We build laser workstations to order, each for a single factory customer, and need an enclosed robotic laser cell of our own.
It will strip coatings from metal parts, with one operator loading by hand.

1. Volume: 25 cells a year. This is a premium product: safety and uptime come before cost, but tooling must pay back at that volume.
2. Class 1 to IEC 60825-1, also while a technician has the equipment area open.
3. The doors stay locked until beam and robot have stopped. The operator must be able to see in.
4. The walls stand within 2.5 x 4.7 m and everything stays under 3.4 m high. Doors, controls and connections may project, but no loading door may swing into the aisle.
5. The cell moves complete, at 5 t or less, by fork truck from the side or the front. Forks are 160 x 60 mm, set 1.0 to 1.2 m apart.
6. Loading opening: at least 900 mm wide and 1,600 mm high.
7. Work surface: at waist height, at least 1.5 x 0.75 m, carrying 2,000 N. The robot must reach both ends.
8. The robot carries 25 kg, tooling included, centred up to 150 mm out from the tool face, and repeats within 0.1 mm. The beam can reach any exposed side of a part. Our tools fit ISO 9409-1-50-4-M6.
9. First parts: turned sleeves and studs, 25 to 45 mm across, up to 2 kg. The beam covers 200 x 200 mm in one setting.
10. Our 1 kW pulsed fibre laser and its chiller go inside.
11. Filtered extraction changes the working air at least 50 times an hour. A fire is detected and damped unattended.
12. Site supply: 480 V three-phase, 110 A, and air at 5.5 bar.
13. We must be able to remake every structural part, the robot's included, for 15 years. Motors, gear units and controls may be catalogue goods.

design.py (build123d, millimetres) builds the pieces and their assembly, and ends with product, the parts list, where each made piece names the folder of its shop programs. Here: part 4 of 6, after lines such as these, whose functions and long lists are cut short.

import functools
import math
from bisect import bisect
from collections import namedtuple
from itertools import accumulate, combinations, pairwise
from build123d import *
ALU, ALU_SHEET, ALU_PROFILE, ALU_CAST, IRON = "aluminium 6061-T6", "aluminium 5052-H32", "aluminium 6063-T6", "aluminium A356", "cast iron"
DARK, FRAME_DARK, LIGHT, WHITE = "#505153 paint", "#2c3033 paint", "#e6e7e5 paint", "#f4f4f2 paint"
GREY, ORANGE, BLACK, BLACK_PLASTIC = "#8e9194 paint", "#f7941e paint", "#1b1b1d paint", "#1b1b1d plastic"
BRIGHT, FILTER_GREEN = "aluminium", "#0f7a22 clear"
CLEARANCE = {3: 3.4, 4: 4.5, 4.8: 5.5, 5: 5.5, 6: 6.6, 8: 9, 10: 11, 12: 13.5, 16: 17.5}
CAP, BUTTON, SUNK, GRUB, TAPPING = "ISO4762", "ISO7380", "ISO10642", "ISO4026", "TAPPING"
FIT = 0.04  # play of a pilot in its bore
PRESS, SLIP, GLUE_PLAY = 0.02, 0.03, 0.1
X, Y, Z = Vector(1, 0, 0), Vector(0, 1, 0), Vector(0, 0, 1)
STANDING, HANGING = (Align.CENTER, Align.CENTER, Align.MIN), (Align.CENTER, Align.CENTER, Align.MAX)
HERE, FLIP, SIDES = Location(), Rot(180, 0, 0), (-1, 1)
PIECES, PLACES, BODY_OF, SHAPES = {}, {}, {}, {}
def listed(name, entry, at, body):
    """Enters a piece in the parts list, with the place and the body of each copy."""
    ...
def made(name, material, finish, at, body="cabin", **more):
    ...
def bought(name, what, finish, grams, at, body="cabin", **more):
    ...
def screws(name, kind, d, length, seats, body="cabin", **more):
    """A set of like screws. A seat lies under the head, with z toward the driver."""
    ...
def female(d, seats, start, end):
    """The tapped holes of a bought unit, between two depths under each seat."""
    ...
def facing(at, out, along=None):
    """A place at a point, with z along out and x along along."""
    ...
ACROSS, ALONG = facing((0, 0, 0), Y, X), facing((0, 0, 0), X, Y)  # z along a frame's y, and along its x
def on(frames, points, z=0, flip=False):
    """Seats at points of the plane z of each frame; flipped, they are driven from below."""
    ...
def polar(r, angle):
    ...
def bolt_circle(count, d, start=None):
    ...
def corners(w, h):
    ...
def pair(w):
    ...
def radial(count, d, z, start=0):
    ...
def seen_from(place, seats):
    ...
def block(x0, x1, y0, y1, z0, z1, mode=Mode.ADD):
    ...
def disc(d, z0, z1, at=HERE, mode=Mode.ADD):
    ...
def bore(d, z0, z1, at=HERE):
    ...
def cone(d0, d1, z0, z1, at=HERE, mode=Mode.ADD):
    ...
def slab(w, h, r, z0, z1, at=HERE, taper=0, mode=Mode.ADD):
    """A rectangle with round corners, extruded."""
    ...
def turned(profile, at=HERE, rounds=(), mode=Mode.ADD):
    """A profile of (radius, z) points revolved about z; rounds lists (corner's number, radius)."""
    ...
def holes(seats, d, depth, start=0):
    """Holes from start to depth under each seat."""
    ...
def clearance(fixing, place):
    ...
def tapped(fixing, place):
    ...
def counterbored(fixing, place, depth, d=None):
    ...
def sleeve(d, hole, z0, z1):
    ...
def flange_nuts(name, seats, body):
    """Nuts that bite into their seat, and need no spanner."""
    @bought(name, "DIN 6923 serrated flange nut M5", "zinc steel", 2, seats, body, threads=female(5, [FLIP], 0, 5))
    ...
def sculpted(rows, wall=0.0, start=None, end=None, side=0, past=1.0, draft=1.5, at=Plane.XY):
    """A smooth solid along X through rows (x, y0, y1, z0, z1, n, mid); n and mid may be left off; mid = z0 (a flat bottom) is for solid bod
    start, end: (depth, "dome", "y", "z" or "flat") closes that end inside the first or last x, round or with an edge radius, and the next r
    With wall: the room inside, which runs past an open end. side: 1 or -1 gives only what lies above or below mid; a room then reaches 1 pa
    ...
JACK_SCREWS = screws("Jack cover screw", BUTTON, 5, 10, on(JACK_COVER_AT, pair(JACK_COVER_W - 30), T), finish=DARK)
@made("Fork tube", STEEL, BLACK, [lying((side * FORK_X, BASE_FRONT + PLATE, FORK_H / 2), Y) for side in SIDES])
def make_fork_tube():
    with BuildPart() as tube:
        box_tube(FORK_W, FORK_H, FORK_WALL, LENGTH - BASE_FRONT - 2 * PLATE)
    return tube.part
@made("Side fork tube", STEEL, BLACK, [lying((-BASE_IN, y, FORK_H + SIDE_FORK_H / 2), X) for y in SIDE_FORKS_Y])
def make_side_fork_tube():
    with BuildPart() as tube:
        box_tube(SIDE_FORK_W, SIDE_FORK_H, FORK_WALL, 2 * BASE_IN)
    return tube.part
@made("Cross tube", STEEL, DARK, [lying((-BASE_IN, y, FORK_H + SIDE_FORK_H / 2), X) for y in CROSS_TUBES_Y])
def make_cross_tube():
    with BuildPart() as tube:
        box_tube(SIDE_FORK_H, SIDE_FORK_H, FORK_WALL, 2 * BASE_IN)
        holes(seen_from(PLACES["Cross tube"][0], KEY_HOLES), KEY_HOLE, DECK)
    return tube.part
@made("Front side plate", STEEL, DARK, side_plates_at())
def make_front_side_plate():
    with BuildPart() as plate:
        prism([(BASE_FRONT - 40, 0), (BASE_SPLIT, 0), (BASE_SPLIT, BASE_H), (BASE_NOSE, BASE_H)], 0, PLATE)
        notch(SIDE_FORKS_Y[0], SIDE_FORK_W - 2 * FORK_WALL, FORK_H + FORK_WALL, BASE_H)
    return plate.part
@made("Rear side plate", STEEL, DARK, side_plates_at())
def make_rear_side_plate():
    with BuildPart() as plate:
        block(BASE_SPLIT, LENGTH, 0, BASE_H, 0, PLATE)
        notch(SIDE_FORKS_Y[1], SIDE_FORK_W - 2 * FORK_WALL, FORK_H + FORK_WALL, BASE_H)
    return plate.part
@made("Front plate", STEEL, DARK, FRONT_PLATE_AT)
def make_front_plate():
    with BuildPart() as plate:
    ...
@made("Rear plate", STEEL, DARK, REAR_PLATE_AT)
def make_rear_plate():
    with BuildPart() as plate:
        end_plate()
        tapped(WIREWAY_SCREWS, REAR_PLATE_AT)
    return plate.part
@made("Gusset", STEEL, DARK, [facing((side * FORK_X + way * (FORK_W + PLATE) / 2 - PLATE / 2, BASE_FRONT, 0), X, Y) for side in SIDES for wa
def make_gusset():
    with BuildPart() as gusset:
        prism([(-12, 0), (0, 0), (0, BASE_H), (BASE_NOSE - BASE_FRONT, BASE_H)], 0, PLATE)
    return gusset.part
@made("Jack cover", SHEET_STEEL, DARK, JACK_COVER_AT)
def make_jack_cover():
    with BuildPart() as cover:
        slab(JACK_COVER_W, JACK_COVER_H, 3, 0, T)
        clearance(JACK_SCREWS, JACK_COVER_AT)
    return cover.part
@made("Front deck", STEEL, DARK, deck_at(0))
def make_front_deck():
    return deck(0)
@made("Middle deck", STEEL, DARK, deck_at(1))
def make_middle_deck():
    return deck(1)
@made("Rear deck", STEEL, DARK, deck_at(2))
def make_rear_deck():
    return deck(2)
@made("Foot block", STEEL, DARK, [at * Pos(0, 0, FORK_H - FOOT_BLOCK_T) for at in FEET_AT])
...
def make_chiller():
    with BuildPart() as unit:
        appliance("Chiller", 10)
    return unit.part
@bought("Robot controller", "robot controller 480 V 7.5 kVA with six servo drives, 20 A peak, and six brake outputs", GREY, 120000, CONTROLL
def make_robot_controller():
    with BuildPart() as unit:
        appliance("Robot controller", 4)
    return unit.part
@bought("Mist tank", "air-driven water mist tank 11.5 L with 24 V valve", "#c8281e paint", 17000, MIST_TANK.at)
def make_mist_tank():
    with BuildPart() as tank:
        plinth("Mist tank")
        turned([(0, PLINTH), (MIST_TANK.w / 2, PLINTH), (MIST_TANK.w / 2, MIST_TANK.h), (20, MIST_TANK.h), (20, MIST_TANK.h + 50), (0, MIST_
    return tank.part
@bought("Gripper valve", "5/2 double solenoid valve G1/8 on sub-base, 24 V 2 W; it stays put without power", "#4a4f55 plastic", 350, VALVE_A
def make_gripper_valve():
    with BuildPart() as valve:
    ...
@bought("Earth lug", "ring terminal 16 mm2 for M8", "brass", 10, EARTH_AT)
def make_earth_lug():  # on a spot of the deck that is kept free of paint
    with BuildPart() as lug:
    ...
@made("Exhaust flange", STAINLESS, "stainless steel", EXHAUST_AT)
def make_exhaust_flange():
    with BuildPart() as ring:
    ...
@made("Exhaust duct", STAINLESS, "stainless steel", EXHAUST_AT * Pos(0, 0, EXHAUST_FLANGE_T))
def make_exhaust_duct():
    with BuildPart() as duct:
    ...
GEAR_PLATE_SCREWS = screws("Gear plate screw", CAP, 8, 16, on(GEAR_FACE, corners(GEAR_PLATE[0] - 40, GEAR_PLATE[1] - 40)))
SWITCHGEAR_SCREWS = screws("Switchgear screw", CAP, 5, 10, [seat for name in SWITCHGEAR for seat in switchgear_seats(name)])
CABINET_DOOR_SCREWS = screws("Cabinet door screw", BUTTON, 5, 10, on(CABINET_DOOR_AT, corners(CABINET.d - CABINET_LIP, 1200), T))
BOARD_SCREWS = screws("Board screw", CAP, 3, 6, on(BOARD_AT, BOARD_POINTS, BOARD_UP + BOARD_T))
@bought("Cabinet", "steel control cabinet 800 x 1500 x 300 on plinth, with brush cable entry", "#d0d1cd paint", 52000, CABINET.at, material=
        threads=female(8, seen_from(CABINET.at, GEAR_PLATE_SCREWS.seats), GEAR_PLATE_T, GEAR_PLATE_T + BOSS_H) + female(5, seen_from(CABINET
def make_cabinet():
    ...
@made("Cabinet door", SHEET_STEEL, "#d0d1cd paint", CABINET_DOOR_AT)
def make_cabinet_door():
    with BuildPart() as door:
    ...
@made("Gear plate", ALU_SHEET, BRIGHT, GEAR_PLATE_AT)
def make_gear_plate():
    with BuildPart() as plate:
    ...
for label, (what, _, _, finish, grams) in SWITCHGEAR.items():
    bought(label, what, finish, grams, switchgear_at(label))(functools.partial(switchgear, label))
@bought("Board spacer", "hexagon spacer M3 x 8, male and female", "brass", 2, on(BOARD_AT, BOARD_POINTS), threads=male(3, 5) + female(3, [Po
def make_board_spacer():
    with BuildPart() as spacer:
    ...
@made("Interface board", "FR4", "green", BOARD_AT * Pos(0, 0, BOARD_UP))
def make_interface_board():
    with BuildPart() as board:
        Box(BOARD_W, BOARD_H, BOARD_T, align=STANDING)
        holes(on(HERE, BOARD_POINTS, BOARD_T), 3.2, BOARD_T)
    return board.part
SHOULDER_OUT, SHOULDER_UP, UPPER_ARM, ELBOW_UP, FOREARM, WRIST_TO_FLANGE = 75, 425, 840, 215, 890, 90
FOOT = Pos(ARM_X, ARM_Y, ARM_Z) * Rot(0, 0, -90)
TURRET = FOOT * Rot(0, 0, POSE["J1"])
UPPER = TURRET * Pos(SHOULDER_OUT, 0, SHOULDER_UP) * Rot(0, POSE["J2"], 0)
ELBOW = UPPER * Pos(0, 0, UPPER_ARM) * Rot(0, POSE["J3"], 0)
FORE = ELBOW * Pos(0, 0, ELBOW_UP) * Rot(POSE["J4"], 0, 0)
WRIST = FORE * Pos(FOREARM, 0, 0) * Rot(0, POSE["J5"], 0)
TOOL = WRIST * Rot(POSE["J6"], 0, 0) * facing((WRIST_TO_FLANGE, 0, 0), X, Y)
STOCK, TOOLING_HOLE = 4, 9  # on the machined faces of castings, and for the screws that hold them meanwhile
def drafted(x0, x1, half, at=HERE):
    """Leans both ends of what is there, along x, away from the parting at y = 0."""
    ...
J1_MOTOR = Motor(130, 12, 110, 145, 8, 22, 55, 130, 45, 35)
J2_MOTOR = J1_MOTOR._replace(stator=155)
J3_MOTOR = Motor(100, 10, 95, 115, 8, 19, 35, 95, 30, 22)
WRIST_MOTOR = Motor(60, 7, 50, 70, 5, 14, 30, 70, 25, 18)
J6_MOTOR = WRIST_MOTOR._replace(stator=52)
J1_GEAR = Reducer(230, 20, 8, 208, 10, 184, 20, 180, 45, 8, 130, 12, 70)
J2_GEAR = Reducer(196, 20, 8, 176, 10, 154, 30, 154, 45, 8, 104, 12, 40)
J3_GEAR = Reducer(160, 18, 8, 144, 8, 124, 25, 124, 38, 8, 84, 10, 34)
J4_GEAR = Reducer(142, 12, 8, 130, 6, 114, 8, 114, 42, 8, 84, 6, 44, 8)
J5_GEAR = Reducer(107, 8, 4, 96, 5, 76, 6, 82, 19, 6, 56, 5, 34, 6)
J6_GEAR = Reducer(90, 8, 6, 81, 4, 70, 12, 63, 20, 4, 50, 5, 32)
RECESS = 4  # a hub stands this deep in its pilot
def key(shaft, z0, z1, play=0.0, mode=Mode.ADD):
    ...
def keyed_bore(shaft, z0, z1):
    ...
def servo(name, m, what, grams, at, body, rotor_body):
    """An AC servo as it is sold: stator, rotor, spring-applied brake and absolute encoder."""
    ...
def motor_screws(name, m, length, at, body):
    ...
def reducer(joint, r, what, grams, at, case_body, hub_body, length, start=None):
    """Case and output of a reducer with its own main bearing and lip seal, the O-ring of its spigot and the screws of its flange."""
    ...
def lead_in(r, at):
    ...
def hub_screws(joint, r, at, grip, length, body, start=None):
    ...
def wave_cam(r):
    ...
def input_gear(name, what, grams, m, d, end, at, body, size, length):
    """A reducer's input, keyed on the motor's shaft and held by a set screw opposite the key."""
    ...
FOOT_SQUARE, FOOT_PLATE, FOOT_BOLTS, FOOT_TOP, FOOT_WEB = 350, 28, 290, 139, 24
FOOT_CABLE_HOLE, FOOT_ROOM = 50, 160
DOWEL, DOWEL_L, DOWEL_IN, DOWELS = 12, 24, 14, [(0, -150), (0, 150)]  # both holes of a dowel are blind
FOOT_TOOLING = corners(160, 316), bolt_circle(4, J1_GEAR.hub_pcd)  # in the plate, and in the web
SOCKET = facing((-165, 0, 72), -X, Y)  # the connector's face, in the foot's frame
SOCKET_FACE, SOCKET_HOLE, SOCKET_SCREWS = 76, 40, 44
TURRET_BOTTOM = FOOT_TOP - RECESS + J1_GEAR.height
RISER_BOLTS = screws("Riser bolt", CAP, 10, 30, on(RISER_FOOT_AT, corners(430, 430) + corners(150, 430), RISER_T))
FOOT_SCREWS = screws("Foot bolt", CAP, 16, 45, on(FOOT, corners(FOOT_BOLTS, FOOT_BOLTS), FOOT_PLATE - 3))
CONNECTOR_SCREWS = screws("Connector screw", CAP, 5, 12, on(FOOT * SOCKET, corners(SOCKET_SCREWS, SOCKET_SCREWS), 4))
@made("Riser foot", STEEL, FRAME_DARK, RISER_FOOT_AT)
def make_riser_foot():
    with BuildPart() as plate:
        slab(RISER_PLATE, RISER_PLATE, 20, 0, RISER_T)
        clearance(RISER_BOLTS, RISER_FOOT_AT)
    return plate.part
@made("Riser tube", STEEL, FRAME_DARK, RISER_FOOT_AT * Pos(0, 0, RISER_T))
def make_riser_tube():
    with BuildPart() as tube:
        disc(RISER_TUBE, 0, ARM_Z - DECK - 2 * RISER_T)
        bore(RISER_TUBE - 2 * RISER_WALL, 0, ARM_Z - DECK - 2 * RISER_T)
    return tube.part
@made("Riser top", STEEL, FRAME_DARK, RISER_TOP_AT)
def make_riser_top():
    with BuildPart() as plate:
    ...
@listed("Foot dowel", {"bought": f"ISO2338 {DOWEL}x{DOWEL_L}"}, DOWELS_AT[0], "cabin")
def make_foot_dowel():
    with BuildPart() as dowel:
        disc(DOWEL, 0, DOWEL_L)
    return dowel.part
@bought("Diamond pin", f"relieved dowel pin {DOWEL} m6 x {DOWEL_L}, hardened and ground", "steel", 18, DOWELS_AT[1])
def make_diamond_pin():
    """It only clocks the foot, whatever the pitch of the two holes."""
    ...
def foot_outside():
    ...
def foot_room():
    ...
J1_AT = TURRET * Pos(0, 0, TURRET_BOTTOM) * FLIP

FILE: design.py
J1_HUB_AT = FOOT * Pos(0, 0, TURRET_BOTTOM) * FLIP
J1_REDUCER = "hollow cycloidal reducer with centre gear and pinion, 120:1, 1500 N m peak"
J1_CASE_SCREWS = reducer("J1", J1_GEAR, J1_REDUCER, (3600, 9000), J1_AT, "turret", "cabin", 35)

PLACES["J1 reducer output"] = [J1_HUB_AT]
J1_HUB_SCREWS = hub_screws("J1", J1_GEAR, J1_HUB_AT, FOOT_WEB, 40, "cabin")


@made("Foot", IRON, WHITE, FOOT)
def make_foot():
    with BuildPart() as foot:
        add(foot_outside())
        add(foot_room(), mode=Mode.SUBTRACT)
        bore(2 * FOOT_SQUARE, -STOCK, 0)
        bore(FOOT_SQUARE, FOOT_TOP, FOOT_TOP + STOCK)
        bore(J1_GEAR.hub, FOOT_TOP - RECESS, FOOT_TOP)
        bore(FOOT_CABLE_HOLE, 0, FOOT_TOP)
        counterbored(J1_HUB_SCREWS, FOOT, 20)
        counterbored(FOOT_SCREWS, FOOT, 10)
        holes(on(HERE, DOWELS, flip=True), DOWEL + PRESS, DOWEL_IN)
        for points, top in zip(FOOT_TOOLING, (FOOT_PLATE, FOOT_TOP)):
            holes(on(HERE, points, top), TOOLING_HOLE, 2 * FOOT_WEB)
        bore(SOCKET_FACE, 0, 12, SOCKET)
        bore(SOCKET_HOLE, -40, 0, SOCKET)
        tapped(CONNECTOR_SCREWS, FOOT)
    return foot.part


@bought("Foot connector", "hybrid circular connector, shell 32: 48 contacts of 13 A and two air ports", GREY, 250, FOOT * SOCKET)
def make_foot_connector():
    with BuildPart() as connector:
        slab(56, 56, 6, 0, 4)
        disc(44, 4, 40)
        clearance(CONNECTOR_SCREWS, FOOT * SOCKET)
    return connector.part


# ---------------------------------------------------------------- turret: J1 motor and J2 reducer

TURRET_D, TURRET_DECK, TOWER_D, TOWER_BORE, TOWER_TOP = 244, 240, 176, 100, 285
J1_CENTRES, J1_WHEEL_D, J1_CHAMBER_D, J1_CHAMBER_TOP, J1_TUBE_D = 110, 170, 176, 220, 40
TOWER = Pos(*polar(J1_CENTRES, 227), 0)
SHOULDER = Pos(SHOULDER_OUT, 0, SHOULDER_UP) * ACROSS
SHOULDER_IN, SHOULDER_FACE = 30, 85
UPRIGHT = Plane((0, 0, 0), x_dir=Z, z_dir=Y)  # rows: z, x from and to, y from and to
TURRET_ROWS = [
    (TURRET_BOTTOM - STOCK, -62, 206, -40, 97, 5, 58), (250, -52, 200, -12, 95, 5, 58), (320, -47, 197, 20, 93, 6, 58), (380, -44, 194, 22, 92, 6, 58),
    *[(SHOULDER_UP + up, SHOULDER_OUT - half, SHOULDER_OUT + half, 23 + up / 40 + edge, 91 - up / 40 - edge, 6, 58)
      for up, half, edge in ((0, 117, 0), (45, 108, 0), (80, 85, 0), (103, 55, 1), (114, 26, 5), (117, 8, 12))],
]

J1_MOTOR_AT = TURRET * TOWER * Pos(0, 0, TOWER_TOP) * FLIP
J2_MOTOR_AT = TURRET * SHOULDER * Pos(0, 0, SHOULDER_IN)
J2_AT = TURRET * SHOULDER * Pos(0, 0, SHOULDER_FACE)
J2_REDUCER = "cycloidal reducer with input gear, 130:1, 2500 N m peak"
servo("J1", J1_MOTOR, "2 kW 6.4 N m", 9500, J1_MOTOR_AT, "turret", "J1 rotor")
servo("J2", J2_MOTOR, "2.5 kW 11.9 N m", 12000, J2_MOTOR_AT, "turret", "J2 rotor")
J1_MOTOR_SCREWS = motor_screws("J1 motor screw", J1_MOTOR, 25, J1_MOTOR_AT, "turret")
J2_MOTOR_SCREWS = motor_screws("J2 motor screw", J2_MOTOR, 25, J2_MOTOR_AT, "turret")
J2_CASE_SCREWS = reducer("J2", J2_GEAR, J2_REDUCER, (2850, 8500), J2_AT, "turret", "upper arm", 35)


@functools.cache
def turret_outside():
    bottom = TURRET_BOTTOM - STOCK
    with BuildPart() as casting:
        turned([(0, bottom), (TURRET_D / 2, bottom), (TURRET_D / 2 - 3, TURRET_DECK - 6), (0, TURRET_DECK)], rounds=[(2, 14)])
        turned([(0, bottom), (TOWER_D / 2, bottom), (TOWER_D / 2 - 4, TOWER_TOP + STOCK), (0, TOWER_TOP + STOCK)], TOWER)
        add(sculpted(TURRET_ROWS, at=UPRIGHT))
    return casting.part


@functools.cache
def turret_room():
    with BuildPart() as room:
        disc(J1_CHAMBER_D - 12, TURRET_BOTTOM - STOCK, J1_CHAMBER_TOP - STOCK)
        turned([(0, 198), (30, 198), (30, 215), (TOWER_BORE / 2, 240), (TOWER_BORE / 2, TOWER_TOP + STOCK), (0, TOWER_TOP + STOCK)], TOWER, [(1, 3)])
        slab(150, 40, 16, 212, 305, Pos(95, 54, 0), taper=2)
    return room.part


@made("Turret", IRON, WHITE, TURRET, "turret")
def make_turret():
    with BuildPart() as turret:
        add(turret_outside())
        add(turret_room(), mode=Mode.SUBTRACT)
        bore(500, TURRET_BOTTOM - STOCK, TURRET_BOTTOM)
        bore(J1_GEAR.spigot, TURRET_BOTTOM, TURRET_BOTTOM + J1_GEAR.depth + 1)
        bore(J1_CHAMBER_D, TURRET_BOTTOM, J1_CHAMBER_TOP)
        bore(J1_TUBE_D, TURRET_BOTTOM, 330)
        holes(on(HERE, bolt_circle(2, J1_GEAR.pcd, 135), TURRET_BOTTOM, flip=True), TOOLING_HOLE, TURRET_DECK - TURRET_BOTTOM)
        bore(TOWER_D, TOWER_TOP, TOWER_TOP + STOCK, TOWER)
        bore(J1_MOTOR.pilot, TOWER_TOP - 6, TOWER_TOP, TOWER)
        bore(J2_GEAR.d + 4, SHOULDER_FACE, SHOULDER_FACE + 15, SHOULDER)
        bore(J2_GEAR.spigot, SHOULDER_FACE - J2_GEAR.depth - 1, SHOULDER_FACE, SHOULDER)
        bore(TOWER_D, SHOULDER_IN - 20, SHOULDER_IN, SHOULDER)
        bore(J2_MOTOR.pilot, SHOULDER_IN, SHOULDER_FACE, SHOULDER)
        lead_in(J1_GEAR, TURRET.inverse() * J1_AT)
        lead_in(J2_GEAR, TURRET.inverse() * J2_AT)
        for fixing in (J1_CASE_SCREWS, J2_CASE_SCREWS, J1_MOTOR_SCREWS, J2_MOTOR_SCREWS):
            tapped(fixing, TURRET)
    return turret.part


@bought("J1 centre gear", J1_REDUCER, "steel", 2200, J1_AT, "J1 centre gear")
def make_j1_centre_gear():
    with BuildPart() as gear:
        disc(J1_WHEEL_D, -J1_GEAR.depth - 16, -J1_GEAR.depth - 0.1)
        disc(J1_GEAR.bore - 0.06, -J1_GEAR.depth - 0.1, J1_GEAR.flange)
        disc(J1_GEAR.bore + 6, J1_GEAR.flange - 4, J1_GEAR.flange)
        bore(FOOT_CABLE_HOLE, -J1_GEAR.depth - 16, J1_GEAR.flange)
    return gear.part


@bought("J1 cable tube", "nylon tube 40 x 2, 120 long", BLACK_PLASTIC, 33, TURRET, "turret")
def make_j1_cable_tube():  # keeps the leads off the spinning centre gear
    return sleeve(J1_TUBE_D - GLUE_PLAY, J1_TUBE_D - 4, TURRET_DECK - 122, TURRET_DECK - 2)


input_gear("J1 pinion", J1_REDUCER, 600, J1_MOTOR, 2 * J1_CENTRES - J1_WHEEL_D - 0.4, TOWER_TOP - TURRET_BOTTOM - J1_GEAR.depth - 2, J1_MOTOR_AT, "J1 rotor", 6, 12)
input_gear("J2 input gear", J2_REDUCER, 600, J2_MOTOR, J2_GEAR.bore - 1, SHOULDER_FACE - SHOULDER_IN + 35, J2_MOTOR_AT, "J2 rotor", 6, 8)


# ---------------------------------------------------------------- upper arm

ELBOW_FACE, ARM_PARTING, ARM_WALL, HUB_WEB = 80, 185, 10, 20
ARM_ROWS = [(s, *sizes, ARM_PARTING) for s, *sizes in [
    (-145, -145, 145, 132, 258, 4), (10, -148, 148, 132, 258, 4), (55, -148, 148, 100, 258, 4), (120, -148, 148, 20, 256, 4), (200, -146, 146, 0, 250, 4), (320, -141, 141, 0, 236, 4), (430, -135, 133, 6, 225, 4),
    (490, -131, 128, 30, 221, 4), (550, -126, 122, 74, 221, 4), (620, -121, 117, 96, 224, 4), (760, -120, 120, 96, 234, 4), (UPPER_ARM + 120, -120, 120, 96, 234, 4)]]
SCOOP, SCOOP_FLOOR = [(200, -200), (200, 240), (60, 298), (-54, 298), (-94, 150), (-200, 178), (-200, -200)], 126  # x, z: where the turret passes
SCOOP_WALL = 8  # thinner than the shell that it meets, to keep their corner light
ARM_ENDS = dict(start=(145, "z"), end=(120, "z"), at=UPRIGHT)
# Each hub: its place, its reducer, the y of the reducer's face and of the cap's seat, the window's diameter, and the gap round the reducer.
Hub = namedtuple("Hub", "at gear face rim window gap")
SHOULDER_HUB = Hub(ACROSS, J2_GEAR, SHOULDER_FACE + J2_GEAR.height, 260, 140, 12)
ELBOW_HUB = Hub(Pos(0, 0, UPPER_ARM) * ACROSS, J3_GEAR, ELBOW_FACE + J3_GEAR.height, 236, 140, 8)
HUB_CAP_D, HUB_CAP_PCD, HUB_CAP_T, SKIRT, SKIRT_D = 184, 164, 8, 100, 236
HUB_FLOOR, HUB_DIMPLE = 15, 9  # as cast: the floor round a hub, and the hollow in its middle
SKIRT_GROOVE = 82, 102, 111  # cored over the skirt's root: the radii of its ramp's head and foot, and of its wall
HUB_RISERS = bolt_circle(4, HUB_CAP_PCD), pair(HUB_CAP_D)  # on the cap seats of shoulder and elbow
HUB_CHILLS = bolt_circle(6, 120), bolt_circle(5, 108, 270)  # under their hubs
ARM_CLAMP = facing((20, 250, 215), Y, Z)

J3_AT = ELBOW * ACROSS * Pos(0, 0, ELBOW_FACE)
J3_REDUCER = "cycloidal reducer with input gear, 110:1, 1030 N m peak"
J3_CASE_SCREWS = reducer("J3", J3_GEAR, J3_REDUCER, (1850, 4300), J3_AT, "elbow", "upper arm", 35)
PLACES["J2 reducer output"] = [UPPER * SHOULDER_HUB.at * Pos(0, 0, SHOULDER_FACE)]
PLACES["J3 reducer output"] = [UPPER * ELBOW_HUB.at * Pos(0, 0, ELBOW_FACE)]
J2_HUB_SCREWS = hub_screws("J2", J2_GEAR, PLACES["J2 reducer output"][0], HUB_WEB, 40, "upper arm")
J3_HUB_SCREWS = hub_screws("J3", J3_GEAR, PLACES["J3 reducer output"][0], HUB_WEB, 35, "upper arm")
HUB_CAPS_AT = [UPPER * hub.at * Pos(0, 0, hub.rim) for hub in (SHOULDER_HUB, ELBOW_HUB)]
HUB_CAP_SCREWS = screws("Hub cap screw", CAP, 5, 12, on(HUB_CAPS_AT, bolt_circle(4, HUB_CAP_PCD), 3), "upper arm")


def scoop(wall=0):
    """The hollow in which the link passes the turret, and those in which it hides its reducers."""
    with BuildSketch(Plane((0, SCOOP_FLOOR + wall, 0), x_dir=X, z_dir=-Y)) as outline:
        Polygon(*SCOOP, align=None)
        fillet(outline.vertices().sort_by_distance((*SCOOP[2], 0))[0], 250)
        fillet(outline.vertices().filter_by(lambda v: v.X < 0), 30)
        if wall:
            offset(amount=SCOOP_WALL)
    extrude(outline.sketch, 150, taper=-2, mode=Mode.SUBTRACT)
    if not wall:
        turned([(0, SKIRT), (SKIRT_D / 2, SKIRT), (SKIRT_D / 2 + 8, ARM_PARTING - 10), (0, ARM_PARTING - 10)], SHOULDER_HUB.at, [(1, 6)])
    for hub in (SHOULDER_HUB, ELBOW_HUB):
        r, floor, boss = hub.gear.d / 2 + hub.gap, hub.face - RECESS - STOCK, hub.face + HUB_WEB + 3
        if wall:
            turned([(0, 70), (r + 14, 70), (r + 12, floor + HUB_FLOOR), (hub.gear.hub_pcd / 2 + 28, floor + HUB_FLOOR), (hub.gear.hub_pcd / 2 + 13, boss), (0, boss)], hub.at, [(2, 14), (3, 8)], Mode.SUBTRACT)
        else:
            turned([(0, 70), (r + 3, 70), (r, floor), (26, floor), (22, hub.face + HUB_DIMPLE), (0, hub.face + HUB_DIMPLE)], hub.at, [(2, 4)], Mode.SUBTRACT)


@functools.cache
def upper_arm_outside():
    with BuildPart() as casting:
        add(sculpted(ARM_ROWS, **ARM_ENDS))
        scoop()
        for hub in (SHOULDER_HUB, ELBOW_HUB):
            cone(HUB_CAP_D + 16, HUB_CAP_D + 2, ARM_PARTING + 10, hub.rim + STOCK, hub.at)
        cone(56, 44, ARM_PARTING - 240, STOCK, ARM_CLAMP)
    return casting.part


@functools.cache
def upper_arm_room():
    (head, foot, wall), floor = SKIRT_GROOVE, SHOULDER_HUB.face - RECESS - STOCK + HUB_FLOOR
    with BuildPart() as room:
        add(sculpted(ARM_ROWS, ARM_WALL, **ARM_ENDS))
        turned([(head, floor + 10), (foot, floor), (wall, floor), (wall + 4, ARM_PARTING - 10), (head, ARM_PARTING - 10)], SHOULDER_HUB.at, [(1, 10), (2, 6)])
        scoop(ARM_WALL)
        for hub in (SHOULDER_HUB, ELBOW_HUB):
            cone(HUB_CAP_D - 6, HUB_CAP_D + 14, hub.rim - 22, hub.rim, hub.at, Mode.SUBTRACT)
            disc(hub.window, ARM_PARTING, hub.rim + STOCK, hub.at)
        cone(30, 46, -24, 0, ARM_CLAMP, Mode.SUBTRACT)
    return room.part


@made("Upper arm", "aluminium A356-T6", WHITE, UPPER, "upper arm")
def make_upper_arm():
    with BuildPart() as arm:
        add(upper_arm_outside())
        add(upper_arm_room(), mode=Mode.SUBTRACT)
        for hub in (SHOULDER_HUB, ELBOW_HUB):
            bore(hub.gear.hub + 30, hub.face - RECESS - STOCK, hub.face - RECESS, hub.at)
            bore(hub.gear.hub, hub.face - RECESS, hub.face, hub.at)
            bore(HUB_CAP_D + 10, hub.rim, hub.rim + STOCK, hub.at)
            holes(on(hub.at, pair(22), hub.rim), TOOLING_HOLE, hub.rim - hub.face)
        counterbored(J2_HUB_SCREWS, UPPER, 6)
        counterbored(J3_HUB_SCREWS, UPPER, 6)
        tapped(HUB_CAP_SCREWS, UPPER)
        bore(60, 0, STOCK, ARM_CLAMP)
        holes([ARM_CLAMP], 8, STUD_HOLE)
    return arm.part


@made("Hub cap", "PA12", WHITE, HUB_CAPS_AT, "upper arm")
def make_hub_cap():
    r, crown = HUB_CAP_D / 2, 18
    with BuildPart() as cap:
        turned([(0, crown - 3), (r - 50, crown - 4), (r - 20, HUB_CAP_T - 2), (r - 20, 0), (r, 0), (r, HUB_CAP_T), (r - 45, crown - 1), (0, crown)], rounds=[(1, 100), (5, 5), (6, 120)])
        counterbored(HUB_CAP_SCREWS, HUB_CAPS_AT[0], crown)
        holes(on(HERE, bolt_circle(4, HUB_CAP_PCD), 3), CLEARANCE[5], 3)
    return cap.part


# ---------------------------------------------------------------- elbow: J3 and J4 drives

DRUM_D, DRUM_BACK, DRUM_ROOM = 184, -18, 116
BARREL = Pos(0, 0, ELBOW_UP) * ALONG
BARREL_D, BARREL_BACK, BARREL_FRONT, BARREL_WEB, BARREL_ROOM = 178, -30, 70, 16, 132
NECK_ROWS = [(10, -82, 82, -14, 72, 4, 0), (70, -66, 76, -22, 72, 4, 0), (125, -34, 64, -44, 72, 4, 0), (190, -22, 62, -66, 72, 4, 0)]
ADAPTER_D, ADAPTER_T, ADAPTER_PCD, ADAPTER_SPIGOT, ADAPTER_PLAY = 168, 12, 150, 3, 0.12
COVER_WALL, COVER_LENGTH, COVER_CABLE_HOLE, COVER_CABLE_Z = 3, 166, 26, 100
MODULE, J4_PINION_TEETH, J4_WHEEL_TEETH, J4_FACE, BACKLASH = 1.25, 30, 42, 12, 0.15
J4_CENTRES = MODULE * (J4_PINION_TEETH + J4_WHEEL_TEETH) / 2
J4_SHAFT, J4_SHAFT_BORE, J4_GEARS_X, J4_LEAD_HOLE = 30, 20, -16, 18
J4_NUT_D, J4_NUT_T, J4_NUT_PITCH = 45, 7, 1.5  # DIN 981 KM 6
FORE_ROOT = BARREL_FRONT - RECESS + J4_GEAR.height
DRESS_PAD, DRESS_T = Pos(20, 0, ELBOW_UP + 92), 8

# An adapter plate lies on z = 0, its spigot below; the motor stands on top, under a cover.
J3_ADAPTER_AT = ELBOW * ACROSS * Pos(0, 0, DRUM_BACK) * FLIP
J4_ADAPTER_AT = ELBOW * BARREL * Pos(0, 0, BARREL_BACK) * FLIP
J3_MOTOR_AT = J3_ADAPTER_AT * Pos(0, 0, ADAPTER_T) * FLIP
J4_MOTOR_AT = J4_ADAPTER_AT * Pos(0, J4_CENTRES, ADAPTER_T) * FLIP * Rot(0, 0, 90)
J4_AT = FORE * ALONG * Pos(0, 0, FORE_ROOT) * FLIP
J4_REDUCER = "hollow-shaft strain wave reducer size 32, 50:1, with crossed-roller bearing"
servo("J3", J3_MOTOR, "1 kW 4.8 N m", 4200, J3_MOTOR_AT, "elbow", "J3 rotor")
J3_MOTOR_SCREWS = motor_screws("J3 motor screw", J3_MOTOR, 20, J3_MOTOR_AT, "elbow")
J4_MOTOR_SCREWS = motor_screws("J4 motor screw", WRIST_MOTOR, 16, J4_MOTOR_AT, "elbow")
J4_CASE_SCREWS = reducer("J4", J4_GEAR, J4_REDUCER, (780, 1700), J4_AT, "forearm", "elbow", 25)
J4_HUB_SCREWS = hub_screws("J4", J4_GEAR, J4_AT, BARREL_WEB, 25, "elbow")
J3_ADAPTER_SCREWS = screws("J3 adapter screw", CAP, 6, 25, on(J3_ADAPTER_AT, bolt_circle(4, ADAPTER_PCD), ADAPTER_T), "elbow")
J4_ADAPTER_SCREWS = screws("J4 adapter screw", CAP, 6, 25, on(J4_ADAPTER_AT, bolt_circle(4, ADAPTER_PCD), ADAPTER_T), "elbow")
COVERS_AT = [J3_ADAPTER_AT, J4_ADAPTER_AT]
COVER_SCREWS = screws("Motor cover screw", BUTTON, 4, 10, [at * s for at in COVERS_AT for s in radial(2, ADAPTER_D + 2 * COVER_WALL + 0.6, ADAPTER_T / 2)], "elbow")
DRESS_SCREWS = screws("Dress plate screw", CAP, 6, 20, on(ELBOW * DRESS_PAD, pair(30), DRESS_T), "elbow")


@functools.cache
def elbow_outside():
    r, back, front = BARREL_D / 2, BARREL_BACK - STOCK - 2, BARREL_FRONT + STOCK + 2
    with BuildPart() as pad:
        cone(72, 52, -20, STOCK + 2, DRESS_PAD)
        drafted(-30, STOCK + 1, 40, DRESS_PAD * Rot(0, -90, 0))
    with BuildPart() as casting:
        turned([(0, back - 1), (r - 2, back - 1), (r, back + 32), (r, front - 36), (r - 13, front + 1), (0, front + 1)], BARREL, [(2, 100), (3, 50)])
        drafted(back, front, r + 1, Pos(0, 0, ELBOW_UP))
        block(-r, r, ELBOW_FACE + STOCK, BARREL_D, ELBOW_UP - r, ELBOW_UP + r, Mode.SUBTRACT)
        turned([(0, DRUM_BACK - STOCK), (DRUM_D / 2 - 1, DRUM_BACK - STOCK), (DRUM_D / 2, 0), (DRUM_D / 2 - 4, ELBOW_FACE + STOCK), (0, ELBOW_FACE + STOCK)], ACROSS)
        add(sculpted(NECK_ROWS, at=UPRIGHT))
        add(pad.part)
    return casting.part


@functools.cache
def elbow_room():
    with BuildPart() as room:
        disc(DRUM_ROOM - 8, DRUM_BACK - STOCK, ELBOW_FACE + STOCK, ACROSS)
        disc(BARREL_ROOM - 8, BARREL_BACK - STOCK - 3, BARREL_FRONT - RECESS - BARREL_WEB - 3, BARREL)
        slab(52, 46, 14, 30, ELBOW_UP - 30, Pos(14, 19, 0))
    return room.part


@made("Elbow", ALU_CAST, WHITE, ELBOW, "elbow")
def make_elbow():
    with BuildPart() as elbow:
        add(elbow_outside())
        add(elbow_room(), mode=Mode.SUBTRACT)
        block(-DRUM_D, DRUM_D, ELBOW_FACE, BARREL_D, -DRUM_D, ELBOW_UP + BARREL_D, Mode.SUBTRACT)  # the reducer's face, and a datum pad on the barrel
        bore(J3_GEAR.spigot, ELBOW_FACE - J3_GEAR.depth - 1, ELBOW_FACE, ACROSS)
        lead_in(J3_GEAR, ELBOW.inverse() * J3_AT)
        bore(DRUM_D + 4, DRUM_BACK - 20, DRUM_BACK, ACROSS)
        bore(DRUM_ROOM, DRUM_BACK, DRUM_BACK + 5, ACROSS)
        bore(BARREL_D + 4, BARREL_FRONT, BARREL_FRONT + 10, BARREL)
        bore(J4_GEAR.hub, BARREL_FRONT - RECESS, BARREL_FRONT, BARREL)
        bore(J4_GEAR.bore, 0, BARREL_FRONT, BARREL)
        bore(BARREL_D + 4, BARREL_BACK - 20, BARREL_BACK, BARREL)
        bore(BARREL_ROOM, BARREL_BACK, BARREL_BACK + 35, BARREL)
        bore(70, 0, STOCK + 2, DRESS_PAD)
        counterbored(J4_HUB_SCREWS, ELBOW, 6)
        for fixing in (J3_CASE_SCREWS, J3_ADAPTER_SCREWS, J4_ADAPTER_SCREWS, DRESS_SCREWS):
            tapped(fixing, ELBOW)
    return elbow.part


def adapter(at, spigot, adapter_screws, motor_at, motor, motor_fixing, lead_hole=0):
    with BuildPart() as plate:
        disc(ADAPTER_D, 0, ADAPTER_T)
        disc(spigot - ADAPTER_PLAY, -ADAPTER_SPIGOT, 0)
        chamfer(plate.edges().filter_by(GeomType.CIRCLE).sort_by(Axis.Z)[0], 0.5)
        bore(motor.pilot, 0, ADAPTER_T + ADAPTER_SPIGOT, at.inverse() * motor_at)
        if lead_hole:
            bore(lead_hole, -ADAPTER_SPIGOT, ADAPTER_T)
        clearance(adapter_screws, at)
        holes(seen_from(at, motor_fixing.seats), motor.m, 30)
        holes(radial(2, ADAPTER_D, ADAPTER_T / 2), 4, 12, -1)
    return plate.part


@made("J3 adapter", ALU, BRIGHT, J3_ADAPTER_AT, "elbow")
def make_j3_adapter():
    return adapter(J3_ADAPTER_AT, DRUM_ROOM, J3_ADAPTER_SCREWS, J3_MOTOR_AT, J3_MOTOR, J3_MOTOR_SCREWS)


@made("J4 adapter", ALU, BRIGHT, J4_ADAPTER_AT, "elbow")
def make_j4_adapter():
    return adapter(J4_ADAPTER_AT, BARREL_ROOM, J4_ADAPTER_SCREWS, J4_MOTOR_AT, WRIST_MOTOR, J4_MOTOR_SCREWS, J4_LEAD_HOLE)


@made("Motor cover", "PA12", WHITE, COVERS_AT, "elbow")
def make_motor_cover():
    inner = ADAPTER_D / 2 + 0.3
    outer = inner + COVER_WALL
    with BuildPart() as cover:
        turned([(inner, 0.5), (outer, 0.5), (outer, 60), (outer - 10, COVER_LENGTH), (0, COVER_LENGTH), (0, COVER_LENGTH - COVER_WALL), (inner - 10, COVER_LENGTH - COVER_WALL), (inner, 60)],
               rounds=[(2, 300), (3, 34), (6, 31), (7, 297)])
        holes(radial(2, 2 * outer, ADAPTER_T / 2), CLEARANCE[4], 6)
        holes(radial(1, 2 * outer, COVER_CABLE_Z, 180), COVER_CABLE_HOLE, 14)
    return cover.part


input_gear("J3 input gear", J3_REDUCER, 650, J3_MOTOR, J3_GEAR.bore - 1, ELBOW_FACE - DRUM_BACK + ADAPTER_T + 28, J3_MOTOR_AT, "J3 rotor", 5, 6)


J4_WHEEL_END = FORE_ROOT - J4_GEARS_X


def j4_thread(outside, start, end):
    return [{"male": outside, "d": J4_SHAFT, "pitch": J4_NUT_PITCH, "from": (0, 0, start), "to": (0, 0, end)}]


@bought("J4 wave generator", J4_REDUCER, "steel", 500, J4_AT, "J4 input", threads=j4_thread(True, J4_WHEEL_END - 1.5, J4_WHEEL_END + J4_NUT_T + 1))
def make_j4_wave_generator():
    end = J4_WHEEL_END
    with BuildPart() as shaft:
        wave_cam(J4_GEAR)
        disc(J4_SHAFT + 6, 0, end - 2 * J4_FACE - 4)
        disc(J4_SHAFT, 0, end + J4_NUT_T + 1)
        key(J4_SHAFT, end - 2 * J4_FACE, end - 2, 0.3)
        bore(J4_SHAFT_BORE, -J4_GEAR.depth, end + J4_NUT_T + 1)
    return shaft.part


def spur_gear(teeth, hub, hub_length, shaft, set_screw=False):
    """An involute gear of 20 degrees on z = 0, with a keyed hub on top."""
    pitch, pressure = MODULE * teeth / 2, math.radians(20)
    base, root, tip = pitch * math.cos(pressure), pitch - 1.25 * MODULE, pitch + MODULE
    roll = lambda r: math.tan(a := math.acos(min(base / r, 1))) - a
    half = lambda r: math.degrees((math.pi * MODULE - BACKLASH) / (4 * pitch) + roll(pitch) - roll(r))
    radii = [root + (tip - root) * k / 4 for k in range(5)]
    with BuildPart() as gear:
        with BuildSketch():
            with BuildLine():
                for k in range(teeth):
                    a, b = 360 * k / teeth, 360 * (k + 1) / teeth
                    Spline([polar(r, a - half(r)) for r in radii])
                    ThreePointArc(polar(tip, a - half(tip)), polar(tip, a), polar(tip, a + half(tip)))
                    Spline([polar(r, a + half(r)) for r in reversed(radii)])
                    ThreePointArc(polar(root, a + half(root)), polar(root, (a + b) / 2), polar(root, b - half(root)))
            make_face()
        extrude(amount=J4_FACE)
        disc(hub, J4_FACE, J4_FACE + hub_length)
        keyed_bore(shaft, 0, J4_FACE + hub_length)
        if set_screw:
            holes(radial(1, hub, J4_FACE + hub_length / 2, 180), 4, hub / 2)
    return gear.part


J4_WHEEL_HUB, J4_WHEEL_HUB_L, J4_PINION_HUB, J4_PINION_HUB_L = 46, 16, 30, 20
J4_WHEEL_AT = J4_AT * Pos(0, 0, J4_WHEEL_END) * FLIP
J4_PINION_AT = J4_MOTOR_AT * Pos(0, 0, J4_GEARS_X + J4_FACE - BARREL_BACK + ADAPTER_T) * FLIP
screws("J4 pinion set screw", GRUB, 4, 8, [J4_PINION_AT * radial(1, J4_PINION_HUB, J4_FACE + J4_PINION_HUB_L / 2, 180)[0]], "J4 rotor")


@made("J4 wheel", "alloy steel 42CrMo4", "blackened steel", J4_WHEEL_AT, "J4 input")
def make_j4_wheel():
    return spur_gear(J4_WHEEL_TEETH, J4_WHEEL_HUB, J4_WHEEL_HUB_L, J4_SHAFT)


@made("J4 pinion", "alloy steel 42CrMo4", "blackened steel", J4_PINION_AT, "J4 rotor")
def make_j4_pinion():
    return spur_gear(J4_PINION_TEETH, J4_PINION_HUB, J4_PINION_HUB_L, WRIST_MOTOR.shaft, set_screw=True)


@bought("J4 ring nut", "DIN 981 slotted ring nut KM 6, M30 x 1.5", "steel", 43, J4_WHEEL_AT * FLIP, "J4 input", threads=j4_thread(False, 0, J4_NUT_T))
def make_j4_ring_nut():
    with BuildPart() as nut:
        add(sleeve(J4_NUT_D, J4_SHAFT, 0, J4_NUT_T))
        with PolarLocations(J4_NUT_D / 2, 4):
            Box(4, 5, J4_NUT_T, align=STANDING, mode=Mode.SUBTRACT)
    return nut.part


@bought("J4 cable tube", "nylon tube 18 x 1.5, 162 long", BLACK_PLASTIC, 14, J4_ADAPTER_AT, "elbow")
def make_j4_cable_tube():  # keeps the leads off the spinning hollow shaft
    return sleeve(J4_LEAD_HOLE - GLUE_PLAY, J4_LEAD_HOLE - 3, ADAPTER_T - 162, ADAPTER_T)


# ---------------------------------------------------------------- forearm and its cheeks: J5 drive

FORE_END, CHEEK_IN, CHEEK_T, CHEEK_BACK, CHEEK_R, J5_CENTRES = 785, 60, 12, 625, 54, 210
CHEEK_OUT = CHEEK_IN + CHEEK_T
LENGTHWISE = Plane((0, 0, 0), x_dir=X, z_dir=Y)  # rows: x, -z from and to, y from and to
FORE_ROWS = [(FORE_ROOT - STOCK, -75, 75, -75, 75, 2, 0), (190, -76, 76, -80, 80, 2.4, 0), (330, -72, 72, -80, 80, 3.4, 0), (480, -62, 62, -76, 76, 4.5, 0), (590, -57, 57, -68, 68, 6, 0), (FORE_END, -54, 54, -65, 65, 6, 0)]
FORE_ROOM_ROWS = [(FORE_ROOT - STOCK - 40, -50, 50, -50, 50, 2, 0), (135, -50, 50, -50, 50, 2, 0), (200, -68, 68, -72, 72, 2.4, 0), (330, -64, 64, -72, 72, 3.4, 0), (480, -54, 54, -68, 68, 4.5, 0), (580, -47, 47, -43, 43, 5, 0), (FORE_END - 10, -45, 45, -42, 42, 5, 0)]
FORE_WINDOW, J5_MOTOR_X = 84, FOREARM - J5_CENTRES
CHEEK_POINTS = [(x - FOREARM, z) for x in (610, 752) for z in (-30, 30)]
SIDE_COVER_POINTS = [(x, z) for x in (-240, -90) for z in (-46, 46)]
SIDE_COVER_H, SIDE_COVER_WALL = 22, 2.5
BELT_PITCH, BELT_WIDTH, BELT_T, PULLEY_TEETH = 5, 9, 2, 20  # HTD 5M
PULLEY_Y, PULLEY_W = CHEEK_OUT + 2, 12
BELT_SETTING = 1.25  # the motor slides this far either way, to tension the belt from under the side cover
WRIST_SIDE, J6_LEAD_Z, J6_LEAD_HOLE = 44, 36, 22
J5_BEARING = (25, 37, 7)

# A cheek lies on z = 0 with the wrist axis at its origin.
CHEEKS_AT = [FORE * facing((FOREARM, side * CHEEK_IN, 0), side * Y, X) for side in (1, -1)]
J5_MOTOR_AT = CHEEKS_AT[0] * Pos(-J5_CENTRES, 0, 0)
J5_AT = WRIST * ACROSS * Pos(0, 0, WRIST_SIDE)
J5_HUB_AT = CHEEKS_AT[0] * Pos(0, 0, WRIST_SIDE - CHEEK_IN)
J5_RECESS = WRIST_SIDE + J5_GEAR.height - CHEEK_IN
J5_REDUCER = "flat strain wave reducer size 25, 80:1, with crossed-roller bearing"
servo("Wrist", WRIST_MOTOR, "0.4 kW 1.3 N m", 1700, [J4_MOTOR_AT, J5_MOTOR_AT], ["elbow", "forearm"], ["J4 rotor", "J5 rotor"])
J5_MOTOR_POINTS, J5_WASHER_T = bolt_circle(4, WRIST_MOTOR.pcd), 2
J5_MOTOR_SCREWS = screws("J5 motor screw", CAP, 5, 30, on(J5_MOTOR_AT, J5_MOTOR_POINTS, CHEEK_T + J5_WASHER_T), "forearm")
bought("J5 motor washer", "DIN 7349 heavy washer 5.3 x 15 x 2", "zinc steel", 2.4, on(J5_MOTOR_AT, J5_MOTOR_POINTS, CHEEK_T), "forearm")(lambda: sleeve(15, 5.3, 0, J5_WASHER_T))
flange_nuts("J5 motor nut", on(J5_MOTOR_AT, J5_MOTOR_POINTS, -WRIST_MOTOR.flange, flip=True), "forearm")
J5_CASE_SCREWS = reducer("J5", J5_GEAR, J5_REDUCER, (340, 420), J5_AT, "wrist", "forearm", 16)
PLACES["J5 reducer output"] = [J5_HUB_AT]
J5_HUB_SCREWS = hub_screws("J5", J5_GEAR, J5_HUB_AT, 4, 12, "forearm")
CHEEK_SCREWS = screws("Cheek screw", CAP, 6, 20, on(CHEEKS_AT, CHEEK_POINTS, CHEEK_T - 4), "forearm")
SIDE_COVERS_AT = [at * Pos(0, 0, CHEEK_T) for at in CHEEKS_AT]
SIDE_COVER_SCREWS = screws("Side cover screw", CAP, 4, 20, on(SIDE_COVERS_AT, SIDE_COVER_POINTS, 12), "forearm", finish="blackened steel")


@functools.cache
def forearm_outside():
    with BuildPart() as casting:
        add(sculpted(FORE_ROWS, end=(8, "flat"), at=LENGTHWISE))
        drafted(FORE_ROOT - STOCK + 0.1, FORE_END - 0.3, 90)
    return casting.part


@functools.cache
def forearm_room():
    with BuildPart() as room:
        add(sculpted(FORE_ROOM_ROWS, end=(8, "flat"), at=LENGTHWISE))
        disc(FORE_WINDOW, -CHEEK_OUT, CHEEK_OUT, Pos(J5_MOTOR_X, 0, 0) * ACROSS)
    return room.part


def cheek_outline(inset=0.0, z=0.0):
    with BuildSketch(Plane.XY.offset(z)) as outline:
        SlotCenterPoint(((CHEEK_BACK - FOREARM) / 2, 0), (0, 0), 2 * (CHEEK_R - inset))
    return outline.sketch


@made("Forearm", ALU_CAST, WHITE, FORE, "forearm")
def make_forearm():
    with BuildPart() as forearm:
        add(forearm_outside())
        add(forearm_room(), mode=Mode.SUBTRACT)
        bore(180, FORE_ROOT - STOCK, FORE_ROOT, ALONG)
        bore(J4_GEAR.spigot, FORE_ROOT, FORE_ROOT + J4_GEAR.depth + 1, ALONG)
        lead_in(J4_GEAR, FORE.inverse() * J4_AT)
        for at in seen_from(FORE, CHEEKS_AT):
            extrude(at * cheek_outline(-6), 20, mode=Mode.SUBTRACT)
        tapped(J4_CASE_SCREWS, FORE)
        tapped(CHEEK_SCREWS, FORE)
    return forearm.part


def cheek(at):
    extrude(cheek_outline(), CHEEK_T)
    counterbored(CHEEK_SCREWS, at, 4)
    tapped(SIDE_COVER_SCREWS, at)
    holes(on(HERE, SIDE_COVER_POINTS, CHEEK_T), 4, CHEEK_T)


@made("Drive cheek", ALU, WHITE, CHEEKS_AT[0], "forearm")
def make_drive_cheek():
    with BuildPart() as plate:
        cheek(CHEEKS_AT[0])
        bore(J5_GEAR.hub, 0, J5_RECESS)
        bore(J5_GEAR.bore, 0, CHEEK_T)
        bore(WRIST_MOTOR.pilot + 2 * BELT_SETTING, 0, CHEEK_T, Pos(-J5_CENTRES, 0, 0))
        counterbored(J5_HUB_SCREWS, CHEEKS_AT[0], CHEEK_T)
        holes(seen_from(CHEEKS_AT[0], J5_MOTOR_SCREWS.seats), WRIST_MOTOR.m + 2 * BELT_SETTING, J5_MOTOR_SCREWS.length)
    return plate.part


@made("Bearing cheek", ALU, WHITE, CHEEKS_AT[1], "forearm")
def make_bearing_cheek():
    with BuildPart() as plate:
        cheek(CHEEKS_AT[1])
        bore(J5_BEARING[1] - PRESS, 0, J5_BEARING[2])
        bore(J5_BEARING[1] - 3, 0, CHEEK_T)
        bore(J6_LEAD_HOLE, 0, CHEEK_T, Pos(5 - J5_CENTRES, J6_LEAD_Z - 4, 0))
    return plate.part


@made("Side cover", "PA12", WHITE, SIDE_COVERS_AT, "forearm")
def make_side_cover():
    with BuildPart() as cover:
        extrude(cheek_outline(), SIDE_COVER_H)
        fillet(cover.edges().group_by(Axis.Z)[-1], 12)
        with BuildPart(mode=Mode.SUBTRACT) as room:
            extrude(cheek_outline(SIDE_COVER_WALL), SIDE_COVER_H - SIDE_COVER_WALL)
            fillet(room.edges().group_by(Axis.Z)[-1], 12 - SIDE_COVER_WALL)
            holes(on(HERE, SIDE_COVER_POINTS, SIDE_COVER_H), 14, SIDE_COVER_H)
        counterbored(SIDE_COVER_SCREWS, SIDE_COVERS_AT[0], SIDE_COVER_H)
    return cover.part


@bought("J5 wave generator", J5_REDUCER, "steel", 150, J5_HUB_AT, "J5 input")
def make_j5_wave_generator():
    start = PULLEY_Y - WRIST_SIDE
    with BuildPart() as shaft:
        wave_cam(J5_GEAR)
        disc(20, 0, start)
        disc(WRIST_MOTOR.shaft, 0, start + PULLEY_W)
        key(WRIST_MOTOR.shaft, start, start + PULLEY_W - 1, 0.3)
    return shaft.part


def pulley_d(teeth):
    return round(teeth * BELT_PITCH / math.pi - 1.14, 2)


def pulley(name, teeth, grams, at, body, flange_z):
    """Keyed, with a set screw opposite the key. The two have their flanges on opposite sides of the belt."""
    mouth, seat = (radial(1, across, PULLEY_W / 2, 180) for across in (pulley_d(teeth), WRIST_MOTOR.shaft + 12))
    at *= Pos(0, 0, PULLEY_Y - CHEEK_IN)

    @bought(name, f"timing pulley HTD 5M, {teeth} teeth", BRIGHT, grams, at, body, threads=female(4, mouth, 0, (pulley_d(teeth) - WRIST_MOTOR.shaft) / 2))
    def make_pulley():
        with BuildPart() as wheel:
            disc(pulley_d(teeth), 0, PULLEY_W)
            disc(pulley_d(teeth) + 6, flange_z, flange_z + 1)
            keyed_bore(WRIST_MOTOR.shaft, 0, PULLEY_W)
            holes(mouth, 4, pulley_d(teeth) / 2)
        return wheel.part

    screws(f"{name} set screw", GRUB, 4, 6, [at * seat[0]], body)


pulley("J5 motor pulley", PULLEY_TEETH, 25, J5_MOTOR_AT, "J5 rotor", 0)
pulley("J5 input pulley", PULLEY_TEETH, 25, CHEEKS_AT[0], "J5 input", PULLEY_W - 1)


@bought("J5 belt", "timing belt HTD 520-5M-9", "black rubber", 20, CHEEKS_AT[0] * Pos(0, 0, PULLEY_Y - CHEEK_IN + 1.5), "forearm", material="rubber")
def make_j5_belt():
    with BuildPart() as belt:
        with BuildSketch():
            for more, mode in ((BELT_T, Mode.ADD), (0, Mode.SUBTRACT)):
                SlotCenterPoint((-J5_CENTRES / 2, 0), (0, 0), pulley_d(PULLEY_TEETH) + 2 * more, mode=mode)
        extrude(amount=BELT_WIDTH)
    return belt.part


# ---------------------------------------------------------------- wrist: J6 drive and tool flange

WRIST_R, WRIST_BACK, WRIST_NOSE, NOSE_HALF, J6_MOTOR_X, MOTOR_POCKET, MOTOR_POCKET_R = 60, -42, 58, 47, 30, 64, 9
AXLE_FLANGE, AXLE_FLANGE_T, AXLE_PCD, AXLE_SPIGOT, AXLE_SPIGOT_L, AXLE_BORE = 56, 6, 44, 24, 4, 14
WRIST_CAP_L, WRIST_CAP_PITCH = 28, 75
TOOL_D, TOOL_T, TOOL_PCD, TOOL_PILOT, TOOL_PILOT_DEPTH, TOOL_DOWEL = 63, 12, 50, 31.5, 6, 6  # ISO 9409-1-50-4-M6
J6_HUB_START, TOOL_SPIGOT = 22.5, 3

J6_MOTOR_AT = WRIST * ALONG * Pos(0, 0, J6_MOTOR_X)
J6_AT = WRIST * ALONG * Pos(0, 0, WRIST_NOSE)
AXLE_AT, AXLE_END = WRIST * facing((0, -WRIST_SIDE, 0), -Y, X), CHEEK_IN - WRIST_SIDE + J5_BEARING[2] + 1

WRIST_CAP_AT = WRIST * facing((WRIST_BACK, 0, 0), -X, Z)
J6_REDUCER = "strain wave reducer size 20, 50:1, with crossed-roller bearing"
servo("J6", J6_MOTOR, "0.2 kW 0.8 N m", 1200, J6_MOTOR_AT, "wrist", "J6 rotor")
J6_MOTOR_SCREWS = motor_screws("J6 motor screw", J6_MOTOR, 16, J6_MOTOR_AT, "wrist")
J6_CASE_SCREWS = reducer("J6", J6_GEAR, J6_REDUCER, (400, 380), J6_AT, "wrist", "flange", 16, J6_HUB_START)
J6_HUB_SCREWS = hub_screws("J6", J6_GEAR, J6_AT, 6, 12, "flange", J6_HUB_START)
AXLE_SCREWS = screws("Axle screw", CAP, 4, 12, on(AXLE_AT, bolt_circle(4, AXLE_PCD), AXLE_FLANGE_T), "wrist")
WRIST_CAP_SCREWS = screws("Wrist cap screw", CAP, 3, 10, on(WRIST_CAP_AT, pair(WRIST_CAP_PITCH), 4), "wrist")


def wrist_outline():
    back = math.degrees(math.acos(WRIST_BACK / WRIST_R))
    nose = math.degrees(math.atan2(NOSE_HALF, WRIST_NOSE) + math.acos(WRIST_R / math.hypot(WRIST_NOSE, NOSE_HALF)))
    with BuildSketch(Plane(ACROSS)) as outline:
        with BuildLine():
            Polyline(polar(WRIST_R, -nose), (WRIST_NOSE, -NOSE_HALF), (WRIST_NOSE, NOSE_HALF), polar(WRIST_R, nose))
            CenterArc((0, 0), WRIST_R, nose, back - nose)
            Line(polar(WRIST_R, back), polar(WRIST_R, -back))
            CenterArc((0, 0), WRIST_R, -back, back - nose)
        make_face()
    return outline.sketch


@made("Wrist housing", ALU, WHITE, WRIST, "wrist")
def make_wrist_housing():
    with BuildPart() as housing:
        extrude(wrist_outline(), WRIST_SIDE, both=True)
        slab(MOTOR_POCKET, MOTOR_POCKET, MOTOR_POCKET_R, WRIST_BACK, J6_MOTOR_X, ALONG, mode=Mode.SUBTRACT)
        bore(J6_MOTOR.pilot, 0, WRIST_NOSE, ALONG)
        bore(J6_GEAR.spigot, WRIST_NOSE - J6_GEAR.depth - 0.5, WRIST_NOSE, ALONG)
        bore(J5_GEAR.spigot, WRIST_SIDE - J5_GEAR.depth - 0.5, WRIST_SIDE, ACROSS)
        lead_in(J5_GEAR, WRIST.inverse() * J5_AT)
        lead_in(J6_GEAR, WRIST.inverse() * J6_AT)
        bore(AXLE_SPIGOT, -WRIST_SIDE, 0, ACROSS)
        for fixing in (J5_CASE_SCREWS, J6_CASE_SCREWS, J6_MOTOR_SCREWS, AXLE_SCREWS, WRIST_CAP_SCREWS):
            tapped(fixing, WRIST)
    return housing.part


@made("Wrist cap", "PA12", DARK, WRIST_CAP_AT, "wrist")
def make_wrist_cap():
    with BuildPart() as cap:
        slab(MOTOR_POCKET + 4, MOTOR_POCKET + 6, 12, 0, WRIST_CAP_L)
        fillet(cap.edges().group_by(Axis.Z)[-1], 6)
        slab(WRIST_CAP_PITCH + 9, MOTOR_POCKET + 14, 12, 0, 4)
        slab(MOTOR_POCKET - 1, MOTOR_POCKET - 1, 9, 0, WRIST_CAP_L - 3, mode=Mode.SUBTRACT)
        clearance(WRIST_CAP_SCREWS, WRIST_CAP_AT)
    return cap.part


@made("Wrist axle", "steel C45", "blackened steel", AXLE_AT, "wrist")
def make_wrist_axle():
    shoulder, seat = CHEEK_IN - WRIST_SIDE, (J5_BEARING[0] + PRESS / 2) / 2
    end, spigot, lead = AXLE_END, (AXLE_SPIGOT - FIT) / 2, 0.5
    with BuildPart() as axle:
        turned([(AXLE_BORE / 2, -AXLE_SPIGOT_L), (spigot - lead, -AXLE_SPIGOT_L), (spigot, lead - AXLE_SPIGOT_L), (spigot, 0), (AXLE_FLANGE / 2, 0), (AXLE_FLANGE / 2, AXLE_FLANGE_T), (seat + 1.5, AXLE_FLANGE_T),
                (seat + 1.5, shoulder), (seat, shoulder), (seat, end - lead), (seat - lead, end), (AXLE_BORE / 2, end)])
        clearance(AXLE_SCREWS, AXLE_AT)
    return axle.part


@bought("Axle bush", "flanged nylon cable bush for a bore of 14, 28 long", BLACK_PLASTIC, 1, AXLE_AT * Pos(0, 0, AXLE_END), "wrist")
def make_axle_bush():  # keeps the J6 lead off the steel
    with BuildPart() as bush:
        disc(AXLE_BORE - GLUE_PLAY, -AXLE_END - AXLE_SPIGOT_L, 0)
        disc(AXLE_BORE + 4, 0, 1)
        bore(AXLE_BORE - 2, -AXLE_END - AXLE_SPIGOT_L, 1)
    return bush.part


@listed("Wrist bearing inner ring", {"bought": "BEARING 6805"}, CHEEKS_AT[1], "wrist")
def make_wrist_bearing_inner_ring():
    with BuildPart() as ring:
        disc(28.8, 0, J5_BEARING[2])
        bore(J5_BEARING[0], 0, J5_BEARING[2])
    return ring.part


@listed("Wrist bearing outer ring", {"bought": "BEARING 6805"}, CHEEKS_AT[1], "forearm")
def make_wrist_bearing_outer_ring():
    with BuildPart() as ring:
        disc(J5_BEARING[1], 0, J5_BEARING[2])
        bore(28.9, 0, J5_BEARING[2])
    return ring.part


input_gear("J6 wave generator", J6_REDUCER, 120, J6_MOTOR, J6_GEAR.bore - 1, WRIST_NOSE - J6_MOTOR_X + 12, J6_MOTOR_AT, "J6 rotor", 4, 8)


ADAPTER_PLATE_D, ADAPTER_PLATE_T = 104, 18
TOOL_SCREWS = screws("Tool screw", CAP, 6, 20, on(TOOL, bolt_circle(4, TOOL_PCD), 11), "flange")
TOOL_DOWEL_AT = on(TOOL, [(0, TOOL_PCD / 2)])


@made("Tool flange", "steel C45", "blackened steel", TOOL, "flange")
def make_tool_flange():
    with BuildPart() as plate:
        disc(TOOL_D, -TOOL_T, 0)
        disc(J6_GEAR.bore - FIT, -TOOL_T - TOOL_SPIGOT, -TOOL_T)
        chamfer(plate.edges().filter_by(GeomType.CIRCLE).sort_by(Axis.Z)[0], 0.5)
        bore(TOOL_PILOT, -TOOL_PILOT_DEPTH, 0)
        counterbored(J6_HUB_SCREWS, TOOL, TOOL_T)
        tapped(TOOL_SCREWS, TOOL)
        holes(seen_from(TOOL, TOOL_DOWEL_AT), TOOL_DOWEL - PRESS, TOOL_T)
    return plate.part


@listed("Tool dowel", {"bought": f"ISO2338 {TOOL_DOWEL}x12"}, TOOL_DOWEL_AT[0] * Pos(0, 0, -7), "flange")
def make_tool_dowel():
    with BuildPart() as dowel:
        disc(TOOL_DOWEL, 0, 12)
    return dowel.part


# ---------------------------------------------------------------- gripper

GRIPPER_AT = TOOL * Pos(0, 0, ADAPTER_PLATE_T)
GRIPPER_L, GRIPPER_W, GRIPPER_H, JAW_STROKE, JAW_OPEN, JAW_L, JAW_W, JAW_H = 124, 66, 58, 20, 42, 32, 26, 10
FINGER_L, FINGER_T = 70, 10
GRIPPER = "parallel gripper with double-acting pneumatic cylinder, 2 x 20 mm, 800 N at 5.5 bar"
JAWS_AT = [GRIPPER_AT * Rot(0, 0, turn) * Pos(JAW_OPEN, 0, GRIPPER_H) for turn in (0, 180)]
FINGERS_AT = [at * Pos(0, 0, JAW_H) for at in JAWS_AT]
JAWS, JAW_POINTS = ["left jaw", "right jaw"], [(7, -7), (7, 7)]
GRIPPER_SCREWS = screws("Gripper screw", CAP, 6, 25, on(GRIPPER_AT, corners(70, 50), 13), "flange")
FINGER_SCREWS = screws("Finger screw", CAP, 5, 20, on(FINGERS_AT, JAW_POINTS, FINGER_T), JAWS)
ROD_D, ROD_L, ROD_STUD, ROD_THREAD, ROD_RELIEF, STUD_HOLE = 14, 210, 10, 13, (7.7, 3), 17
ROD_AT = TOOL * facing((0, ADAPTER_PLATE_D / 2 - 2, ADAPTER_PLATE_T / 2), Y, X)
